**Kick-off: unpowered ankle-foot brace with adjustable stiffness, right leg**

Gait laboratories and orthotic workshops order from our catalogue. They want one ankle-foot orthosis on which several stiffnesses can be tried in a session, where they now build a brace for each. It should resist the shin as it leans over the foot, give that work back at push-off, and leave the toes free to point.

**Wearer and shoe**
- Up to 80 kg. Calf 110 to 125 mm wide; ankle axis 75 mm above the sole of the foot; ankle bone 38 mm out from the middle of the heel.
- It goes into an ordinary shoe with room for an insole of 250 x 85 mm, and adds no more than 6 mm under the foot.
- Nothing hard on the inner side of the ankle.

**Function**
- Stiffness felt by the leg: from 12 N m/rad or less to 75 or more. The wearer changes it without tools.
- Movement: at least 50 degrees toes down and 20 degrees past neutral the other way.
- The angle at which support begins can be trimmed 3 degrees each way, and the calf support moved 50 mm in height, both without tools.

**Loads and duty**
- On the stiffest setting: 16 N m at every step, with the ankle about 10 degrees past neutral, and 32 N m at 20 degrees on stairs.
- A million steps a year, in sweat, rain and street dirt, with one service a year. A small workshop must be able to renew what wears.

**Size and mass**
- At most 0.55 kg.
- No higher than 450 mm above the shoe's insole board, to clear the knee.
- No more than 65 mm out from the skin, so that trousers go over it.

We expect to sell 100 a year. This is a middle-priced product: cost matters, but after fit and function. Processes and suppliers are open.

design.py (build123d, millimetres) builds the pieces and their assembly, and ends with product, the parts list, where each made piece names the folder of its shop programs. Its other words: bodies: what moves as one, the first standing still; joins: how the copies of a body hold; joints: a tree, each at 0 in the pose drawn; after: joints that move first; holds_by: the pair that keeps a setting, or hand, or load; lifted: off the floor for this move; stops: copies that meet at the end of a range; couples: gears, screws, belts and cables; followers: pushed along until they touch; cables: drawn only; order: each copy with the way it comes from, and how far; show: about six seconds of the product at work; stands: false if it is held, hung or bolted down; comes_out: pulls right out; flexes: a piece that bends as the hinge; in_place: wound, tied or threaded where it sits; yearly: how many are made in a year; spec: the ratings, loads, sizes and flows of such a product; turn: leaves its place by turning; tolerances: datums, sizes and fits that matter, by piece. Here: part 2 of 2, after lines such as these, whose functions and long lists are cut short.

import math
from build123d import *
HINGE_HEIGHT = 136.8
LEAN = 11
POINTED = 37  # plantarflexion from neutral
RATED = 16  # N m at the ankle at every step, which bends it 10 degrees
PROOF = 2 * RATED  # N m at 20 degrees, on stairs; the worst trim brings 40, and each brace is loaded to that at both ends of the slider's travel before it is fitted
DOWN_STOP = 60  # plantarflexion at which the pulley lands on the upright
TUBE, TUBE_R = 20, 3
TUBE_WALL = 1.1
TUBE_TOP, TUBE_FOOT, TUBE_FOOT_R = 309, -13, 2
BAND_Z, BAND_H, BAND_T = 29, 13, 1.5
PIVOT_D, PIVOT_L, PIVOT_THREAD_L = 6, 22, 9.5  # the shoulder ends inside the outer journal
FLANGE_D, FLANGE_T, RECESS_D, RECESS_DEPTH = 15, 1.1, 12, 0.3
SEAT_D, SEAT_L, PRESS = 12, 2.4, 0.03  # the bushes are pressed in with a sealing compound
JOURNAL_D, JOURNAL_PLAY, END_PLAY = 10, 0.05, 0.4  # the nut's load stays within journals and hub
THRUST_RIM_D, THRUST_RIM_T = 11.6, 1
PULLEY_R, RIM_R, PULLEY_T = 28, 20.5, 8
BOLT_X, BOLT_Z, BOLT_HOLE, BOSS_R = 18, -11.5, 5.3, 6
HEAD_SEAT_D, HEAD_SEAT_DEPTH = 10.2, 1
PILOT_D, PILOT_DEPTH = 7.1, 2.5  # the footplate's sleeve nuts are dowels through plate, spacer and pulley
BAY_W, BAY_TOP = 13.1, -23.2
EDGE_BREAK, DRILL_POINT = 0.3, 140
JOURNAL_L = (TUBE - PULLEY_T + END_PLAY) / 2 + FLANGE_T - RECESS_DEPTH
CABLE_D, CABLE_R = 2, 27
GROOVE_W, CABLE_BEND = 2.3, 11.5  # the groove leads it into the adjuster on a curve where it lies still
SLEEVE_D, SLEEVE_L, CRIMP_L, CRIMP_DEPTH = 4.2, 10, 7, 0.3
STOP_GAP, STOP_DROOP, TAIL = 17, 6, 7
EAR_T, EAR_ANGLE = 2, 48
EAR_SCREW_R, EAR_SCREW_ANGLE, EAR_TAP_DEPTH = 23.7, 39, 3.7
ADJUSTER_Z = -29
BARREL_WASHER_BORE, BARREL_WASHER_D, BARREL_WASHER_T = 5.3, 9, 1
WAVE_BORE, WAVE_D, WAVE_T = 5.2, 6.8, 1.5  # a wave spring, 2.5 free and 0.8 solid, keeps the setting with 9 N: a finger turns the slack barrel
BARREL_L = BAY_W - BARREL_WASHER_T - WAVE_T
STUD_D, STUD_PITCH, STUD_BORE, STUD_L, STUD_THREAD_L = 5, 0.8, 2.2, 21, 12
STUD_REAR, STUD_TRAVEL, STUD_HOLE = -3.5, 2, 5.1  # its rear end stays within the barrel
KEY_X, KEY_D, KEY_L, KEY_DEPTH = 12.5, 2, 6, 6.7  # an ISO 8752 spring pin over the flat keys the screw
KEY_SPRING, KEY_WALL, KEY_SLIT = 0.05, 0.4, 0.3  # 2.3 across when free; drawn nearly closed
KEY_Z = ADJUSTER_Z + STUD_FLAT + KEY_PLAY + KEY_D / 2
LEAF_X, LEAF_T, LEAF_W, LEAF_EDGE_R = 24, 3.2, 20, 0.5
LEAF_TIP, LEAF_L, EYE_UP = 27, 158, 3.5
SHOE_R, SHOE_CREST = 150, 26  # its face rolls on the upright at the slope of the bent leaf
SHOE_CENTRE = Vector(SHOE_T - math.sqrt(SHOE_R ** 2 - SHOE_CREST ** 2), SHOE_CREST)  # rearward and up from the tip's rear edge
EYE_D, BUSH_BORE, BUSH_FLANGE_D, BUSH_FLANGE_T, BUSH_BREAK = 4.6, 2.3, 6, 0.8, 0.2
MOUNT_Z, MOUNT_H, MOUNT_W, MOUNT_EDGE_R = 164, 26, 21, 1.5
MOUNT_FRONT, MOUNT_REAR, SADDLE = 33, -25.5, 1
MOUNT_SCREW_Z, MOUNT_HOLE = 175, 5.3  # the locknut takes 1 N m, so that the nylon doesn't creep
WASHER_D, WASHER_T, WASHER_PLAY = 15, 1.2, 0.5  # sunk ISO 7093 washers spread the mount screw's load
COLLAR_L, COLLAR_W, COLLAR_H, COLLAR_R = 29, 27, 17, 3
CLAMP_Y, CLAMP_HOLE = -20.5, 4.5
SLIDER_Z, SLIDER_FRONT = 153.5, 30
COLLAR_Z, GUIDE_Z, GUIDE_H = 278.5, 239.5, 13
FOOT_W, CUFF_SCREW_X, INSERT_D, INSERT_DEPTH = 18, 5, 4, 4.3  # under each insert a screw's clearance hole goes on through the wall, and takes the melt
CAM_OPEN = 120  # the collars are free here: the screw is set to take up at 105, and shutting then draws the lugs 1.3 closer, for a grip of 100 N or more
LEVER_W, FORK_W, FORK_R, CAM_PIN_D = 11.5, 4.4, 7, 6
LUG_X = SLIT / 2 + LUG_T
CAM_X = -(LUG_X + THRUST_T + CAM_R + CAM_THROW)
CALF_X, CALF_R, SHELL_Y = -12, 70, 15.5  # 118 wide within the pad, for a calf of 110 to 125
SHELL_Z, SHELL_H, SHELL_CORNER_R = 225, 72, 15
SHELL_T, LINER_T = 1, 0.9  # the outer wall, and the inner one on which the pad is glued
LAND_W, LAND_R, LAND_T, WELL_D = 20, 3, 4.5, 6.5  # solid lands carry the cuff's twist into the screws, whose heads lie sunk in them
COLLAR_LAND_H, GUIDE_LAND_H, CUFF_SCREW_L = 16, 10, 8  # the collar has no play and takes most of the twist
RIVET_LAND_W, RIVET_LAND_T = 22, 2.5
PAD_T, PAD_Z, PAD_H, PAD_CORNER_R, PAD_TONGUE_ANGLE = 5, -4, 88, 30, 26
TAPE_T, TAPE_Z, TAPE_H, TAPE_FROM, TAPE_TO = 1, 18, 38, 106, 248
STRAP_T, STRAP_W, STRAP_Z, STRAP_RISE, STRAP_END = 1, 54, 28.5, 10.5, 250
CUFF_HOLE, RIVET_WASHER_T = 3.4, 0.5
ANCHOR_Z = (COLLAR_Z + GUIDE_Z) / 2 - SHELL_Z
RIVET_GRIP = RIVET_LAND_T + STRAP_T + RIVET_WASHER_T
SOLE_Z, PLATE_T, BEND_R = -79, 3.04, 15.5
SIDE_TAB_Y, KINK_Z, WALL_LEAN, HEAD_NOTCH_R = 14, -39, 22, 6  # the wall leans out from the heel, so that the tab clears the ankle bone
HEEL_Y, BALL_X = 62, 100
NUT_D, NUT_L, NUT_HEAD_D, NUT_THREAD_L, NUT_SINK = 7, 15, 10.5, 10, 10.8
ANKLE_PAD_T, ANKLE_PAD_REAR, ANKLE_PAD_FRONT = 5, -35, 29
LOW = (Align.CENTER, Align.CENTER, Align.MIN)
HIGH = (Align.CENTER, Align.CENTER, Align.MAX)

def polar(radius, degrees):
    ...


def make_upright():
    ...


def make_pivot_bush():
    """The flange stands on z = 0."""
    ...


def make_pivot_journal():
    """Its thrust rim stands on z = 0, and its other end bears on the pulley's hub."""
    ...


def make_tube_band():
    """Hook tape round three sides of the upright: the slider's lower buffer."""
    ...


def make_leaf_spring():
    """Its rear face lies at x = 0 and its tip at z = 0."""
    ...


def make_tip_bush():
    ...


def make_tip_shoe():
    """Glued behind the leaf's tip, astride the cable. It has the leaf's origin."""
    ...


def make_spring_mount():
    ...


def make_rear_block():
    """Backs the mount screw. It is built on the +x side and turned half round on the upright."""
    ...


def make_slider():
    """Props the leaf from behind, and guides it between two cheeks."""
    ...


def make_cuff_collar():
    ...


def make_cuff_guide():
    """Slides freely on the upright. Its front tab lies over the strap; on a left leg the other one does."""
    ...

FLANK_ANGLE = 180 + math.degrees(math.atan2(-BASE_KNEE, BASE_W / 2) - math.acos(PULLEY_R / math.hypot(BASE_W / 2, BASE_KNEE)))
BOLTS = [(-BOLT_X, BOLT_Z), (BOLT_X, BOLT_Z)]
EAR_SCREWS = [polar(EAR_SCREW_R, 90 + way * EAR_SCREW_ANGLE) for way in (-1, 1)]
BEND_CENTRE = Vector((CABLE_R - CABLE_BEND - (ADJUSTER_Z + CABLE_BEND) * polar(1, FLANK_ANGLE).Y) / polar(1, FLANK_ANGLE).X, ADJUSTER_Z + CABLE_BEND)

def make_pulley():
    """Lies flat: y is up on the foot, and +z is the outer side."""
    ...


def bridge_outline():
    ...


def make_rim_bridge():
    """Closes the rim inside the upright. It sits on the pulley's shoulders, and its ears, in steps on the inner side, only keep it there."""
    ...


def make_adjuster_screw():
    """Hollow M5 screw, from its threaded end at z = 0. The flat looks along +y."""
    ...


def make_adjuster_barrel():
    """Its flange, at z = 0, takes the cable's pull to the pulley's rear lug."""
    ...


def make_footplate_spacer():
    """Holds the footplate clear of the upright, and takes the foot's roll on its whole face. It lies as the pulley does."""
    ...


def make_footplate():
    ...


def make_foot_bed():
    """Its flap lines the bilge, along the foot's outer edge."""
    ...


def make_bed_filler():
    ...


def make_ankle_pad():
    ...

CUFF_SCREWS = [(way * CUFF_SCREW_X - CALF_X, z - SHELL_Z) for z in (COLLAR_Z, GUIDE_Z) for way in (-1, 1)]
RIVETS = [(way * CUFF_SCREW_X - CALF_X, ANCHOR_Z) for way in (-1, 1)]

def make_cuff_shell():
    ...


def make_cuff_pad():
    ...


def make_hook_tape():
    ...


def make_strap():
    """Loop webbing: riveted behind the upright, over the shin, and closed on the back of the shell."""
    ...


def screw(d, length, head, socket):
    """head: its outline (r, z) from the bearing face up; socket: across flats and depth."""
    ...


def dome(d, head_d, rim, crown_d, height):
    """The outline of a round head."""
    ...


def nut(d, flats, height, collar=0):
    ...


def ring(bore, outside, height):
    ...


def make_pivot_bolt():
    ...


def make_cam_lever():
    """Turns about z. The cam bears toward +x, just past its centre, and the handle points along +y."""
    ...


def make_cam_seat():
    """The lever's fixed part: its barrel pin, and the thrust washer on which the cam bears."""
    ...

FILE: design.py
def make_cable_sleeve():
    with BuildPart() as part:
        Cylinder(SLEEVE_D / 2, SLEEVE_L, align=LOW)
        chamfer(part.edges().filter_by(GeomType.CIRCLE), EDGE_BREAK)
        with BuildSketch(Plane.XZ), Locations((0, SLEEVE_L / 2)), GridLocations(2 * (SLEEVE_D - CRIMP_DEPTH), 0, 2, 1):
            RectangleRounded(SLEEVE_D, CRIMP_L, 1)
        extrude(amount=SLEEVE_D, both=True, mode=Mode.SUBTRACT)
        Hole(CABLE_D / 2, 2 * SLEEVE_L)
    return part.part


def make_key_pin():
    with BuildPart() as part:
        Cylinder((KEY_D + KEY_SPRING) / 2, KEY_L, align=LOW)
        chamfer(part.edges().filter_by(GeomType.CIRCLE), 0.2)
        Hole(KEY_D / 2 - KEY_WALL, 2 * KEY_L)
        Box(KEY_SLIT, KEY_D, 2 * KEY_L, align=(Align.CENTER, Align.MIN, Align.CENTER), mode=Mode.SUBTRACT)
    return part.part


def make_strap_rivet():
    with BuildPart() as part:
        with BuildSketch(Plane.XZ):
            with BuildLine():
                Polyline((2.6, 0), (1.5, 0), (1.5, -RIVET_GRIP), (2.6, -RIVET_GRIP))
                TangentArc((0, 1.8), (2.6, 0), tangent=(1, 0))
                TangentArc((0, -RIVET_GRIP - 1.8), (2.6, -RIVET_GRIP), tangent=(1, 0))
                Line((0, 1.8), (0, -RIVET_GRIP - 1.8))
            make_face()
        revolve(axis=Axis.Z)
    return part.part


def make_locknut():
    return nut(5, 8, 4.7, 1.5)


def make_mount_screw():
    return screw(5, 70, [(2.5, 0), (4.25, 0), (4.25, 4.5), (3.85, 5)], (4, 2.75))


def make_mount_washer():
    return ring(5.3, WASHER_D, WASHER_T)


def make_clamp_screw():
    return screw(4, 25, dome(4, 7.6, 0.33, 3.1, 2.2), (2.5, 1.4))


def make_cuff_screw():
    return screw(3, CUFF_SCREW_L, dome(3, 5.7, 0.25, 2.4, 1.65), (2, 1.1))


def make_cuff_insert():
    with BuildPart() as part:
        Cylinder(INSERT_D / 2, 4, align=HIGH)
        Hole(1.5, 8)
    return part.part


def make_rivet_washer():
    return ring(3.2, 7, RIVET_WASHER_T)


def make_bridge_screw():
    return screw(2, 5, [(1, -1.24), (2.24, 0)], (1.3, 0.8))


def make_footplate_screw():
    """Class 10.9, tightened to 5 N m."""
    return screw(5, 12, dome(5, 9.5, 0.4, 3.9, 2.75), (3, 1.7))


def make_footplate_nut():
    """Countersunk sleeve nut, with its head's face at z = 0."""
    with BuildPart() as part:
        with BuildSketch(Plane.XZ):
            Polygon((0, 0), (0, -NUT_L), (NUT_D / 2 - EDGE_BREAK, -NUT_L), (NUT_D / 2, EDGE_BREAK - NUT_L), (NUT_D / 2, (NUT_D - NUT_HEAD_D) / 2), (NUT_HEAD_D / 2, 0), align=None)
        revolve(axis=Axis.Z)
        with Locations((0, 0, -NUT_L)):
            Cylinder(2.5, NUT_THREAD_L, align=LOW, mode=Mode.SUBTRACT)  # M5
        with BuildSketch():
            RegularPolygon(2, 6, major_radius=False)
        extrude(amount=-3, mode=Mode.SUBTRACT)
    return part.part


def make_barrel_washer():
    return ring(BARREL_WASHER_BORE, BARREL_WASHER_D, BARREL_WASHER_T)


def make_wave_washer():
    return ring(WAVE_BORE, WAVE_D, WAVE_T)


# ---------------------------------------------------------------- places

FORWARD, BACKWARD, INWARD, OUTWARD = Rot(0, 90, 0), Rot(0, -90, 0), Rot(-90, 0, 0), Rot(90, 0, 0)  # where a piece's z points
SHANK = Pos(0, 0, HINGE_HEIGHT) * Rot(0, -LEAN, 0)
FOOT = SHANK * Rot(0, POINTED, 0)
PULLEY = FOOT * OUTWARD
CUFF = SHANK * Pos(CALF_X, SHELL_Y + CALF_R, SHELL_Z)
ADJUSTER = FOOT * Pos(0, 0, ADJUSTER_Z)
EYE = SHANK * Pos(LEAF_X + LEAF_T, 0, LEAF_TIP + EYE_UP)
STOP = EYE * Pos(BUSH_FLANGE_T, 0, 0) * Rot(0, STOP_DROOP, 0) * Pos(STOP_GAP, 0, 0)
CLAMPS = [SHANK * Pos(0, CLAMP_Y, SLIDER_Z), SHANK * Pos(0, CLAMP_Y, COLLAR_Z)]
CAMS = [CLAMPS[0] * Pos(CAM_X, 0, 0) * OUTWARD, CLAMPS[1] * Pos(CAM_X, 0, 0)]
BUSHES = [SHANK * Pos(0, -TUBE / 2, 0) * OUTWARD, SHANK * Pos(0, TUBE / 2, 0) * INWARD]
JOURNALS = [place * Pos(0, 0, JOURNAL_L - (TUBE - PULLEY_T) / 2) for place in BUSHES]
MOUNT_AXIS = SHANK * Pos(0, 0, MOUNT_SCREW_Z)

if __name__ == "__main__":
    bush, journal = make_pivot_bush(), make_pivot_journal()
    lever, cam_seat, clamp_screw = make_cam_lever(), make_cam_seat(), make_clamp_screw()
    mount_washer, rivet_washer = make_mount_washer(), make_rivet_washer()
    footplate_screw, footplate_nut = make_footplate_screw(), make_footplate_nut()
    cuff_screw, insert, rivet = make_cuff_screw(), make_cuff_insert(), make_strap_rivet()
    bridge_screw, sleeve, locknut = make_bridge_screw(), make_cable_sleeve(), make_locknut()
    assembly = Compound(children=[
        SHANK * make_upright(),  # Upright-1
        SHANK * Pos(0, 0, BAND_Z) * make_tube_band(),  # Tube band-1
        *[place * bush for place in BUSHES],  # Pivot bush
        SHANK * Pos(LEAF_X, 0, LEAF_TIP) * make_leaf_spring(),  # Leaf spring-1
        EYE * FORWARD * make_tip_bush(),  # Tip bush-1
        SHANK * Pos(LEAF_X, 0, LEAF_TIP) * make_tip_shoe(),  # Tip shoe-1
        SHANK * Pos(0, 0, MOUNT_Z) * make_spring_mount(),  # Spring mount-1
        SHANK * Pos(0, 0, MOUNT_Z) * Rot(0, 0, 180) * make_rear_block(),  # Rear block-1
        MOUNT_AXIS * Pos(MOUNT_FRONT, 0, 0) * FORWARD * make_mount_screw(),  # Mount screw-1
        MOUNT_AXIS * Pos(MOUNT_FRONT, 0, 0) * BACKWARD * mount_washer,  # Mount washer-1
        MOUNT_AXIS * Pos(MOUNT_REAR, 0, 0) * FORWARD * mount_washer,  # Mount washer-2
        MOUNT_AXIS * Pos(MOUNT_REAR, 0, 0) * BACKWARD * locknut,  # Locknut-1
        SHANK * Pos(0, 0, SLIDER_Z) * make_slider(),  # Slider-1
        SHANK * Pos(0, 0, COLLAR_Z) * make_cuff_collar(),  # Cuff collar-1
        SHANK * Pos(0, 0, GUIDE_Z) * make_cuff_guide(),  # Cuff guide-1
        *[place * lever for place in CAMS],  # Cam lever
        *[place * cam_seat for place in CAMS],  # Cam seat
        *[place * Pos(LUG_X, 0, 0) * FORWARD * clamp_screw for place in CLAMPS],  # Clamp screw, thread lock
        CUFF * make_cuff_shell(),  # Cuff shell-1
        CUFF * Pos(0, 0, PAD_Z) * make_cuff_pad(),  # Cuff pad-1
        CUFF * Pos(0, 0, TAPE_Z) * make_hook_tape(),  # Hook tape-1
        CUFF * make_strap(),  # Strap-1
        *[CUFF * Pos(x, -CALF_R, z) * INWARD * insert for x, z in CUFF_SCREWS],  # Cuff insert
        *[CUFF * Pos(x, LAND_T - CALF_R, z) * INWARD * cuff_screw for x, z in CUFF_SCREWS],  # Cuff screw, thread lock
        *[CUFF * Pos(x, RIVET_LAND_T - CALF_R, z) * INWARD * rivet for x, z in RIVETS],  # Strap rivet
        *[CUFF * Pos(x, -STRAP_T - CALF_R, z) * OUTWARD * rivet_washer for x, z in RIVETS],  # Rivet washer
        PULLEY * make_pulley(),  # Pulley-1
        PULLEY * make_rim_bridge(),  # Rim bridge-1
        *[FOOT * Pos(spot.X, PULLEY_T / 2, spot.Y) * INWARD * bridge_screw for spot in EAR_SCREWS],  # Bridge screw, thread lock
        *[place * journal for place in JOURNALS],  # Pivot journal
        JOURNALS[1] * Pos(0, 0, THRUST_RIM_T) * make_pivot_bolt(),  # Pivot bolt-1
        JOURNALS[0] * Pos(0, 0, THRUST_RIM_T) * locknut,  # Locknut-2
        ADJUSTER * Pos(-BAY_W / 2, 0, 0) * FORWARD * make_adjuster_barrel(),  # Adjuster barrel-1
        ADJUSTER * Pos(BARREL_L - BAY_W / 2, 0, 0) * FORWARD * make_wave_washer(),  # Wave washer-1
        ADJUSTER * Pos(BAY_W / 2, 0, 0) * BACKWARD * make_barrel_washer(),  # Barrel washer-1
        ADJUSTER * Pos(STUD_REAR, 0, 0) * FORWARD * Rot(0, 0, 90) * make_adjuster_screw(),  # Adjuster screw-1
        FOOT * Pos(KEY_X, PULLEY_T / 2 - EDGE_BREAK, KEY_Z) * OUTWARD * make_key_pin(),  # Key pin-1
        STOP * FORWARD * sleeve,  # Cable sleeve-1
        ADJUSTER * Pos(STUD_REAR + STUD_L, 0, 0) * FORWARD * sleeve,  # Cable sleeve-2
        FOOT * make_footplate(),  # Footplate-1
        FOOT * make_foot_bed(),  # Foot bed-1
        FOOT * make_bed_filler(),  # Bed filler-1
        FOOT * Pos(0, SIDE_TAB_Y + PLATE_T + ANKLE_PAD_T, 0) * OUTWARD * make_ankle_pad(),  # Ankle pad-1
        PULLEY * Pos(0, 0, -SIDE_TAB_Y) * make_footplate_spacer(),  # Footplate spacer-1
        *[FOOT * Pos(x, HEAD_SEAT_DEPTH - PULLEY_T / 2, z) * OUTWARD * footplate_screw for x, z in BOLTS],  # Footplate screw, thread lock
        *[FOOT * Pos(x, SIDE_TAB_Y + PLATE_T, z) * INWARD * footplate_nut for x, z in BOLTS],  # Footplate nut
    ])


# ---------------------------------------------------------------- product

def at(frame, x=0, y=0, z=0):
    return [round(v, 3) for v in (frame * Pos(x, y, z)).position]


def way(frame, x, y, z):
    return [round(v, 5) for v in ((frame * Pos(x, y, z)).position - frame.position).normalized()]


def on_circle(body, frame, radius, degrees, centre=Vector()):
    """A point of the cable and its heading, on an arc that it follows rearward over the top."""
    spot, heading = centre + polar(radius, degrees), polar(1, degrees + 90)
    return [body, at(frame, spot.X, 0, spot.Y), way(frame, heading.X, 0, heading.Y)]


def copies(name, count):
    return [f"{name}-{k + 1}" for k in range(count)]


def made(folder, material, finish, **more):
    return {"folder": folder, "material": material, "finish": finish, **more}


def thread(d, pitch, start, end, male=False):
    return {"male": male, "d": d, "pitch": pitch, "from": start, "to": end}


UP, AHEAD, INSIDE, OUTSIDE = way(SHANK, 0, 0, 1), way(SHANK, 1, 0, 0), [0, 1, 0], [0, -1, 0]
DOWN, BEHIND = way(SHANK, 0, 0, -1), way(SHANK, -1, 0, 0)
WIND = math.radians(CABLE_R)  # mm of cable a degree
LEAF_ROOT = SLIDER_Z - COLLAR_H / 2
SHOE_ARM = Vector(-LEAF_T / 2 - SHOE_CENTRE.X, LEAF_ROOT - LEAF_TIP - SHOE_CREST)  # forward and down from the root to the centre of the shoe's face
LEAF_BEND = round(math.degrees(math.acos((TUBE / 2 + SHOE_R - LEAF_X - LEAF_T / 2) / SHOE_ARM.length) - math.atan2(SHOE_ARM.Y, SHOE_ARM.X)), 2)  # the shoe meets the upright
ENGAGES = round(STOP_GAP / WIND)
LEAF_TRAVEL = (LEAF_ROOT - LEAF_TIP - EYE_UP) * math.sin(math.radians(LEAF_BEND))
DORSIFLEXED, PLANTARFLEXED = round((STOP_GAP + LEAF_TRAVEL) / WIND, 1), POINTED - DOWN_STOP
SLIDER_DOWN, SLIDER_UP = BAND_Z + BAND_H - LEAF_ROOT, MOUNT_Z - SLIDER_Z - COLLAR_H / 2
CUFF_DOWN, CUFF_UP = MOUNT_Z + MOUNT_H - GUIDE_Z + GUIDE_H / 2, TUBE_TOP - COLLAR_Z - COLLAR_H / 2
BARREL_TURN = 360 * STUD_TRAVEL / STUD_PITCH
CABLE_MEETS = math.degrees(math.atan2(LEAF_TIP + EYE_UP, LEAF_X) + math.acos(CABLE_R / math.hypot(LEAF_X, LEAF_TIP + EYE_UP)))
CAM_LEVER = "cam lever M4, 36 mm handle, with barrel pin and thrust washer"
NYLON, ANODISED, CLOTH = "#242424 plastic", "#1b1b1b anodised", "black fabric"

product = {
    "name": "Ankle-foot orthosis with adjustable leaf spring",
    "yearly": 100,
    "pieces": {
        "Upright": made("upright", "aluminium 7075-T6", ANODISED),
        "Pivot bush": made("pivot_bush", "phosphor bronze", "bronze"),
        "Pivot journal": made("pivot_journal", "stainless steel 303", "stainless steel"),
        "Tube band": made("tube_band", "fabric", CLOTH),
        "Leaf spring": made("leaf_spring", "spring steel", "#1b1b1b paint"),
        "Tip bush": made("tip_bush", "stainless steel 303", "stainless steel"),
        "Tip shoe": made("tip_shoe", "PA12", NYLON),
        "Spring mount": made("spring_mount", "PA12", NYLON),
        "Rear block": made("rear_block", "PA12", NYLON),
        "Slider": made("slider", "PA12", NYLON),
        "Cuff collar": made("cuff_collar", "PA12", NYLON),
        "Cuff guide": made("cuff_guide", "PA12", NYLON),
        "Cuff shell": made("cuff_shell", "PA12", NYLON),
        "Cuff pad": made("cuff_pad", "foam", "black foam"),
        "Hook tape": made("hook_tape", "fabric", CLOTH),
        "Strap": made("strap", "fabric", CLOTH),
        "Pulley": made("pulley", "aluminium 7075-T6", "aluminium",
                       threads=[thread(2, 0.4, [spot.X, spot.Y, EAR_T - PULLEY_T / 2], [spot.X, spot.Y, EAR_T + EAR_TAP_DEPTH - PULLEY_T / 2]) for spot in EAR_SCREWS]),
        "Rim bridge": made("rim_bridge", "aluminium 7075-T6", ANODISED),
        "Adjuster screw": made("adjuster_screw", "stainless steel 303", "stainless steel", threads=[thread(STUD_D, STUD_PITCH, [0, 0, 0], [0, 0, STUD_THREAD_L], True)]),
        "Adjuster barrel": made("adjuster_barrel", "brass C360", "nickel", threads=[thread(STUD_D, STUD_PITCH, [0, 0, 0], [0, 0, BARREL_L])]),
        "Footplate": made("footplate", "aluminium 7075-T6", ANODISED),
        "Foot bed": made("foot_bed", "foam", "black foam"),
        "Bed filler": made("bed_filler", "foam", "black foam"),
        "Footplate spacer": made("footplate_spacer", "aluminium 7075-T6", ANODISED),
        "Ankle pad": made("ankle_pad", "foam", "black foam"),
        "Pivot bolt": {"bought": "shoulder screw 6 x 22 M5", "material": "stainless steel", "finish": "stainless steel",
                       "threads": [thread(5, 0.8, [0, 0, -PIVOT_L], [0, 0, -PIVOT_L - PIVOT_THREAD_L], True)]},
        "Locknut": {"bought": "ISO7040 M5", "finish": "zinc steel"},
        "Mount screw": {"bought": "ISO4762 M5x70", "finish": "blackened steel"},
        "Mount washer": {"bought": "large washer ISO 7093, 5.3 x 15 x 1.2", "material": "stainless steel", "finish": "blackened steel"},
        "Cam lever": {"bought": CAM_LEVER, "material": "aluminium", "finish": "black paint", "grams": 4.5},
        "Cam seat": {"bought": CAM_LEVER, "material": "stainless steel", "finish": "stainless steel", "grams": 3.6,
                    "threads": [thread(4, 0.7, [CAM_PIN_D / 2, 0, 0], [-CAM_PIN_D / 2, 0, 0])]},
        "Clamp screw, thread lock": {"bought": "ISO7380 M4x25", "finish": "stainless steel"},
        "Cuff screw, thread lock": {"bought": f"ISO7380 M3x{CUFF_SCREW_L}", "finish": "stainless steel"},
        "Cuff insert": {"bought": "INSERT M3x4"},
        "Strap rivet": {"bought": f"RIVET 3x{RIVET_GRIP:g}", "finish": "aluminium"},
        "Rivet washer": {"bought": "ISO7089 M3", "finish": "stainless steel"},
        "Bridge screw, thread lock": {"bought": "ISO10642 M2x5", "finish": "stainless steel"},
        "Footplate screw, thread lock": {"bought": "ISO7380 M5x12", "finish": "zinc steel"},
        "Footplate nut": {"bought": "countersunk sleeve nut M5 x 15, shank 7, hexagon socket, class 70", "material": "stainless steel", "finish": "stainless steel",
                          "threads": [thread(5, 0.8, [0, 0, -NUT_L], [0, 0, NUT_THREAD_L - NUT_L])]},
        "Barrel washer": {"bought": "small washer ISO 7092, 5.3 x 9 x 1", "material": "stainless steel", "finish": "stainless steel"},
        "Wave washer": {"bought": "crest-to-crest wave spring 5.2 x 6.8, 2.5 free, 12 N at 1.2", "material": "stainless spring steel 301", "finish": "stainless steel"},
        "Key pin": {"bought": "slotted spring pin ISO 8752, 2 x 6", "material": "stainless steel", "finish": "stainless steel"},
        "Cable sleeve": {"bought": "swage stop sleeve for 2 mm wire rope", "material": "stainless steel", "finish": "stainless steel"},
    },
    "bodies": {
        "shank": ["Upright-1"],
        "foot": ["Pulley-1", "Rim bridge-1", "Pivot bolt-1", "Locknut-2", "Key pin-1", "Footplate spacer-1", "Footplate-1", "Foot bed-1", "Bed filler-1", "Ankle pad-1",
                 "Barrel washer-1", "Wave washer-1", *copies("Bridge screw, thread lock", 2), *copies("Pivot journal", 2), *copies("Footplate screw, thread lock", 2), *copies("Footplate nut", 2)],
        "slider": ["Slider-1", "Cam seat-1", "Clamp screw, thread lock-1"],
        "slider lever": ["Cam lever-1"],
        "cuff": ["Cuff collar-1", "Cuff guide-1", "Cuff shell-1", "Cuff pad-1", "Hook tape-1", "Strap-1", "Cam seat-2", "Clamp screw, thread lock-2",
                 *copies("Cuff insert", 4), *copies("Cuff screw, thread lock", 4), *copies("Strap rivet", 2), *copies("Rivet washer", 2)],
        "cuff lever": ["Cam lever-2"],
        "leaf": ["Leaf spring-1", "Tip bush-1", "Tip shoe-1"],
        "cable stop": ["Cable sleeve-1"],
        "barrel": ["Adjuster barrel-1"],
        "adjuster": ["Adjuster screw-1", "Cable sleeve-2"],
    },
    "joins": [
        ["Tube band-1", "Upright-1", "glue"], ["Tip bush-1", "Leaf spring-1", "glue"], ["Tip shoe-1", "Leaf spring-1", "glue"], ["Key pin-1", "Pulley-1", "press"],
        *[[name, "Upright-1", "press"] for name in copies("Pivot bush", 2)],
        *[[f"Cuff insert-{k + 1}", host, "press"] for k, host in enumerate(["Cuff collar-1"] * 2 + ["Cuff guide-1"] * 2)],
        ["Cuff pad-1", "Cuff shell-1", "glue"], ["Hook tape-1", "Cuff shell-1", "glue"], ["Ankle pad-1", "Footplate-1", "glue"],
        ["Foot bed-1", "Footplate-1", "glue"], ["Bed filler-1", "Foot bed-1", "glue"],  # contact cement: the insole is peeled off and renewed with the cable
    ],
    "joints": [
        {"name": "ankle", "type": "hinge", "on": "shank", "moves": "foot", "at": at(SHANK), "axis": OUTSIDE, "range": [PLANTARFLEXED, DORSIFLEXED], "holds_by": "hand", "lifted": True},
        # The stop hangs on the cable, which alone guides it
        {"name": "cable", "type": "slide", "on": "shank", "moves": "cable stop", "at": at(STOP), "axis": way(STOP, -1, 0, 0), "range": [PLANTARFLEXED * WIND, DORSIFLEXED * WIND]},
        {"name": "stiffness", "type": "slide", "on": "shank", "moves": "slider", "at": at(SHANK, 0, 0, SLIDER_Z), "axis": UP, "range": [SLIDER_DOWN, SLIDER_UP],
         "after": {"slider clamp": CAM_OPEN}, "holds_by": ["Slider-1", "Upright-1"]},
        {"name": "slider clamp", "type": "hinge", "on": "slider", "moves": "slider lever", "at": at(CAMS[0]), "axis": OUTSIDE, "range": [0, 160], "holds_by": ["Cam lever-1", "Cam seat-1"]},
        {"name": "cuff height", "type": "slide", "on": "shank", "moves": "cuff", "at": at(SHANK, 0, 0, COLLAR_Z), "axis": UP, "range": [CUFF_DOWN, CUFF_UP],
         "after": {"cuff clamp": CAM_OPEN}, "holds_by": ["Cuff collar-1", "Upright-1"], "comes_out": True},
        {"name": "cuff clamp", "type": "hinge", "on": "cuff", "moves": "cuff lever", "at": at(CAMS[1]), "axis": UP, "range": [0, 160], "holds_by": ["Cam lever-2", "Cam seat-2"]},
        {"name": "barrel", "type": "hinge", "on": "foot", "moves": "barrel", "at": at(ADJUSTER), "axis": way(FOOT, 1, 0, 0), "range": [-BARREL_TURN, BARREL_TURN],
         "holds_by": ["Wave washer-1", "Adjuster barrel-1"]},
        {"name": "neutral angle", "type": "slide", "on": "foot", "moves": "adjuster", "at": at(ADJUSTER), "axis": way(FOOT, 1, 0, 0), "range": [-STUD_TRAVEL, STUD_TRAVEL]},
        {"name": "leaf", "type": "hinge", "on": "shank", "moves": "leaf", "at": at(SHANK, LEAF_X + LEAF_T / 2, 0, LEAF_ROOT), "axis": INSIDE, "range": [0, LEAF_BEND],
         "flexes": "Leaf spring-1"},
    ],
    "couples": [
        {"follows": "cable", "drive": "ankle", "ratio": WIND, "cable": True},
        {"follows": "neutral angle", "drive": "barrel", "ratio": -STUD_PITCH / 360, "between": ["Adjuster screw-1", "Adjuster barrel-1"]},
    ],
    "followers": [{"joint": "leaf", "between": ["Tip bush-1", "Cable sleeve-1"], "toward": -1}],
    "stops": [
        {"joint": "ankle", "at": PLANTARFLEXED, "between": ["Pulley-1", "Upright-1"]},
        {"joint": "ankle", "at": DORSIFLEXED, "between": ["Cable sleeve-1", "Tip bush-1"]},  # once the leaf lies on its shoe
        {"joint": "stiffness", "at": SLIDER_DOWN, "between": ["Slider-1", "Tube band-1"]},
        {"joint": "stiffness", "at": SLIDER_UP, "between": ["Slider-1", "Spring mount-1"]},
        {"joint": "cuff height", "at": CUFF_DOWN, "between": ["Cuff guide-1", "Spring mount-1"]},
        {"joint": "leaf", "at": LEAF_BEND, "between": ["Tip shoe-1", "Upright-1"]},
        *[{"joint": "neutral angle", "at": end, "between": ["Adjuster screw-1", "Key pin-1"]} for end in (-STUD_TRAVEL, STUD_TRAVEL)],
    ],
    # The brace is passive: it has no supply, motor or board, and its one cable is the steel rope.
    # It is threaded from the adjuster to the leaf, and both sleeves are swaged on with the ankle at neutral.
    "cables": [{"d": CABLE_D, "finish": "stainless steel", "through": [
        ["cable stop", at(STOP, SLEEVE_L + TAIL), way(STOP, -1, 0, 0)],
        ["cable stop", at(STOP), way(STOP, -1, 0, 0)],
        ["leaf", at(EYE, -LEAF_T / 2), BEHIND],
        on_circle("shank", SHANK, CABLE_R, CABLE_MEETS),
        on_circle("shank", SHANK, CABLE_R, 115),
        on_circle("foot", FOOT, CABLE_R, 180),
        on_circle("foot", FOOT, CABLE_R, FLANK_ANGLE),
        on_circle("foot", FOOT, CABLE_BEND, FLANK_ANGLE, BEND_CENTRE),
        on_circle("foot", FOOT, CABLE_BEND, 270, BEND_CENTRE),
        ["adjuster", at(ADJUSTER, STUD_REAR + STUD_L + SLEEVE_L), way(FOOT, 1, 0, 0)],
        ["adjuster", at(ADJUSTER, STUD_REAR + STUD_L + SLEEVE_L + TAIL, 0, -2), way(FOOT, 2, 0, -1)],
    ]}],
    "order": [
        {"put": ["Upright-1"]},
        {"put": ["Pivot bush-1"], "from": OUTSIDE, "travel": 15},
        {"put": ["Pivot bush-2"], "from": INSIDE, "travel": 15},
        {"put": ["Pulley-1"], "turn": {"at": at(SHANK), "axis": OUTSIDE, "angle": POINTED}, "from": DOWN, "travel": 60},
        {"put": ["Rim bridge-1"], "turn": {"at": at(PULLEY, *bridge_outline().vertices().sort_by(Axis.X)[0]), "axis": OUTSIDE, "angle": 20}, "from": AHEAD, "travel": 40},
        {"put": copies("Bridge screw, thread lock", 2), "from": INSIDE, "travel": 20},
        {"put": ["Pivot journal-1"], "from": OUTSIDE, "travel": 15},
        {"put": ["Pivot journal-2"], "from": INSIDE, "travel": 15},
        {"put": ["Pivot bolt-1"], "from": INSIDE, "travel": 40},
        {"put": ["Locknut-2"], "from": OUTSIDE, "travel": 15},
        *[{"put": [name], "from": way(FOOT, 0, 0, -1), "travel": 15} for name in ("Barrel washer-1", "Wave washer-1", "Adjuster barrel-1")],
        {"put": ["Adjuster screw-1"], "from": way(FOOT, 1, 0, 0), "travel": 35},
        {"put": ["Key pin-1"], "from": INSIDE, "travel": 15},
        {"put": ["Tube band-1"], "from": BEHIND, "travel": 30},
        {"group": "slider", "steps": [
            {"put": ["Slider-1"]},
            {"put": ["Cam lever-1", "Cam seat-1"], "from": BEHIND, "travel": 25},
            {"put": ["Clamp screw, thread lock-1"], "from": AHEAD, "travel": 50}]},
        {"put": ["@slider"], "from": UP, "travel": 180},
        {"put": ["Leaf spring-1"], "from": UP, "travel": 290},
        {"put": ["Tip bush-1"], "from": AHEAD, "travel": 15},
        {"put": ["Tip shoe-1"], "from": OUTSIDE, "travel": 25},
        {"put": ["Spring mount-1"], "from": UP, "travel": 150},
        {"put": ["Rear block-1"], "from": BEHIND, "travel": 20},
        {"put": ["Mount washer-1"], "from": AHEAD, "travel": 10},
        {"put": ["Mount screw-1"], "from": AHEAD, "travel": 80},

        {"put": ["Mount washer-2"], "from": BEHIND, "travel": 20},
        {"put": ["Locknut-1"], "from": BEHIND, "travel": 20},
        {"put": ["Cable sleeve-2"], "from": way(FOOT, 1, 0, 0), "travel": 20},
        {"put": ["Cable sleeve-1"], "from": way(STOP, 1, 0, 0), "travel": 20},
        {"group": "footplate", "steps": [
            {"put": ["Footplate-1"]},
            {"group": "insole", "steps": [
                {"put": ["Foot bed-1"]},
                {"put": ["Bed filler-1"], "from": way(FOOT, 0, 0, -1), "travel": 20}]},
            {"put": ["@insole"], "path": [[10 * v for v in way(FOOT, 0, 0, 1)], [30 * v for v in way(FOOT, 0, 1, 1)]]},
            {"put": copies("Footplate nut", 2), "from": INSIDE, "travel": 20},
            {"put": ["Footplate spacer-1"], "from": OUTSIDE, "travel": 20}]},
        {"put": ["@footplate"], "from": INSIDE, "travel": 30},
        {"put": copies("Footplate screw, thread lock", 2), "from": OUTSIDE, "travel": 25},
        {"put": ["Ankle pad-1"], "from": INSIDE, "travel": 15},
        {"group": "cuff", "steps": [
            {"put": ["Cuff shell-1"]},
            {"put": ["Hook tape-1"], "in_place": "wound"},
            {"put": ["Strap-1"], "in_place": "wound"},
            {"put": copies("Rivet washer", 2), "from": OUTSIDE, "travel": 10},
            {"put": copies("Strap rivet", 2), "from": INSIDE, "travel": 15},
            {"group": "collar", "steps": [
                {"put": ["Cuff collar-1"]},
                {"put": ["Cuff insert-1", "Cuff insert-2"], "from": INSIDE, "travel": 10}]},
            {"put": ["@collar"], "from": OUTSIDE, "travel": 20},
            {"group": "guide", "steps": [
                {"put": ["Cuff guide-1"]},
                {"put": ["Cuff insert-3", "Cuff insert-4"], "from": INSIDE, "travel": 10}]},
            {"put": ["@guide"], "from": OUTSIDE, "travel": 20},
            {"put": copies("Cuff screw, thread lock", 4), "from": INSIDE, "travel": 15},
            {"put": ["Cuff pad-1"], "from": UP, "travel": 90},
            {"put": ["Cam lever-2", "Cam seat-2"], "from": OUTSIDE, "travel": 45},
            {"put": ["Clamp screw, thread lock-2"], "from": AHEAD, "travel": 40}]},
        {"put": ["@cuff"], "from": UP, "travel": 100},
    ],
    "show": [
        {"move": {"ankle": DORSIFLEXED}, "seconds": 1.3},
        {"move": {"ankle": 0}, "seconds": 0.7},
        {"move": {"slider clamp": CAM_OPEN, "cuff clamp": CAM_OPEN}, "seconds": 0.6},
        {"move": {"stiffness": -70, "cuff height": -20}, "seconds": 1.1},
        {"move": {"slider clamp": 0, "cuff clamp": 0}, "seconds": 0.6},
        {"move": {"ankle": ENGAGES - 1, "barrel": 360}, "seconds": 1},
        {"move": {"ankle": 0}, "seconds": 0.7},
    ],
    "tolerances": {
        "Upright": {"general": "ISO 2768-mK", "datums": [[0, TUBE / 2, MOUNT_Z], [0, TUBE / 2 - TUBE_WALL / 2, 0], [TUBE / 2, 0, MOUNT_Z]],
                    "features": [{"at": [0, way * (TUBE - TUBE_WALL) / 2, 0], "size": "H7", "ra": 0.8} for way in (-1, 1)]},
        "Pulley": {"general": "ISO 2768-mK", "datums": [[-BOLT_X, 0, -PULLEY_T / 2], [0, 0, 0], [BOLT_X, BOLT_Z, PILOT_DEPTH / 2 - PULLEY_T / 2]],
                   "features": [{"at": [0, 0, 0], "size": "H7", "ra": 0.8}, {"at": [-RIM_R - 3, 0, PULLEY_T / 2], "place": 0.05}]},
        "Pivot bush": {"general": "ISO 2768-fK", "datums": [[FLANGE_D / 2 - 1, 0, 0], [0, 0, -SEAT_L / 2]],
                       "features": [{"at": [0, 0, -SEAT_L / 2], "d": JOURNAL_D, "size": "H7", "ra": 0.8}, {"at": [(SEAT_D + PRESS) / 2, 0, -SEAT_L / 2], "size": "js7"}]},
        "Pivot journal": {"general": "ISO 2768-fK", "datums": [[(PIVOT_D + 1) / 2, 0, -JOURNAL_L], [0, 0, -JOURNAL_L / 2]],
                          "features": [{"at": [0, 0, -JOURNAL_L / 2], "d": PIVOT_D, "size": "H7"}, {"at": [THRUST_RIM_D / 2 - 0.5, 0, 0], "place": 0.05}]},
    },
    "spec": {
        "grams": 413,
        "loads": [{"joint": "ankle", "newton_metres": PROOF},
                  {"on": "Tip bush-1", "newtons": round(1000 * RATED / CABLE_R), "way": BEHIND, "at": at(EYE)},
                  {"on": "Cuff collar-1", "newtons": round(1000 * RATED / COLLAR_Z), "way": AHEAD, "at": at(SHANK, 0, SHELL_Y, COLLAR_Z)},
                  {"on": "Cuff shell-1", "newtons": round(500 * RATED / COLLAR_Z), "way": AHEAD, "at": at(CUFF, -SHELL_T, CALF_R, ANCHOR_Z)},  # the strap's inner run
                  {"on": "Footplate-1", "newtons": round(1000 * RATED / BALL_X), "way": way(FOOT, 0, 0, 1), "at": at(FOOT, BALL_X, HEEL_Y, SOLE_Z)}],
    },
    "stands": False,
}
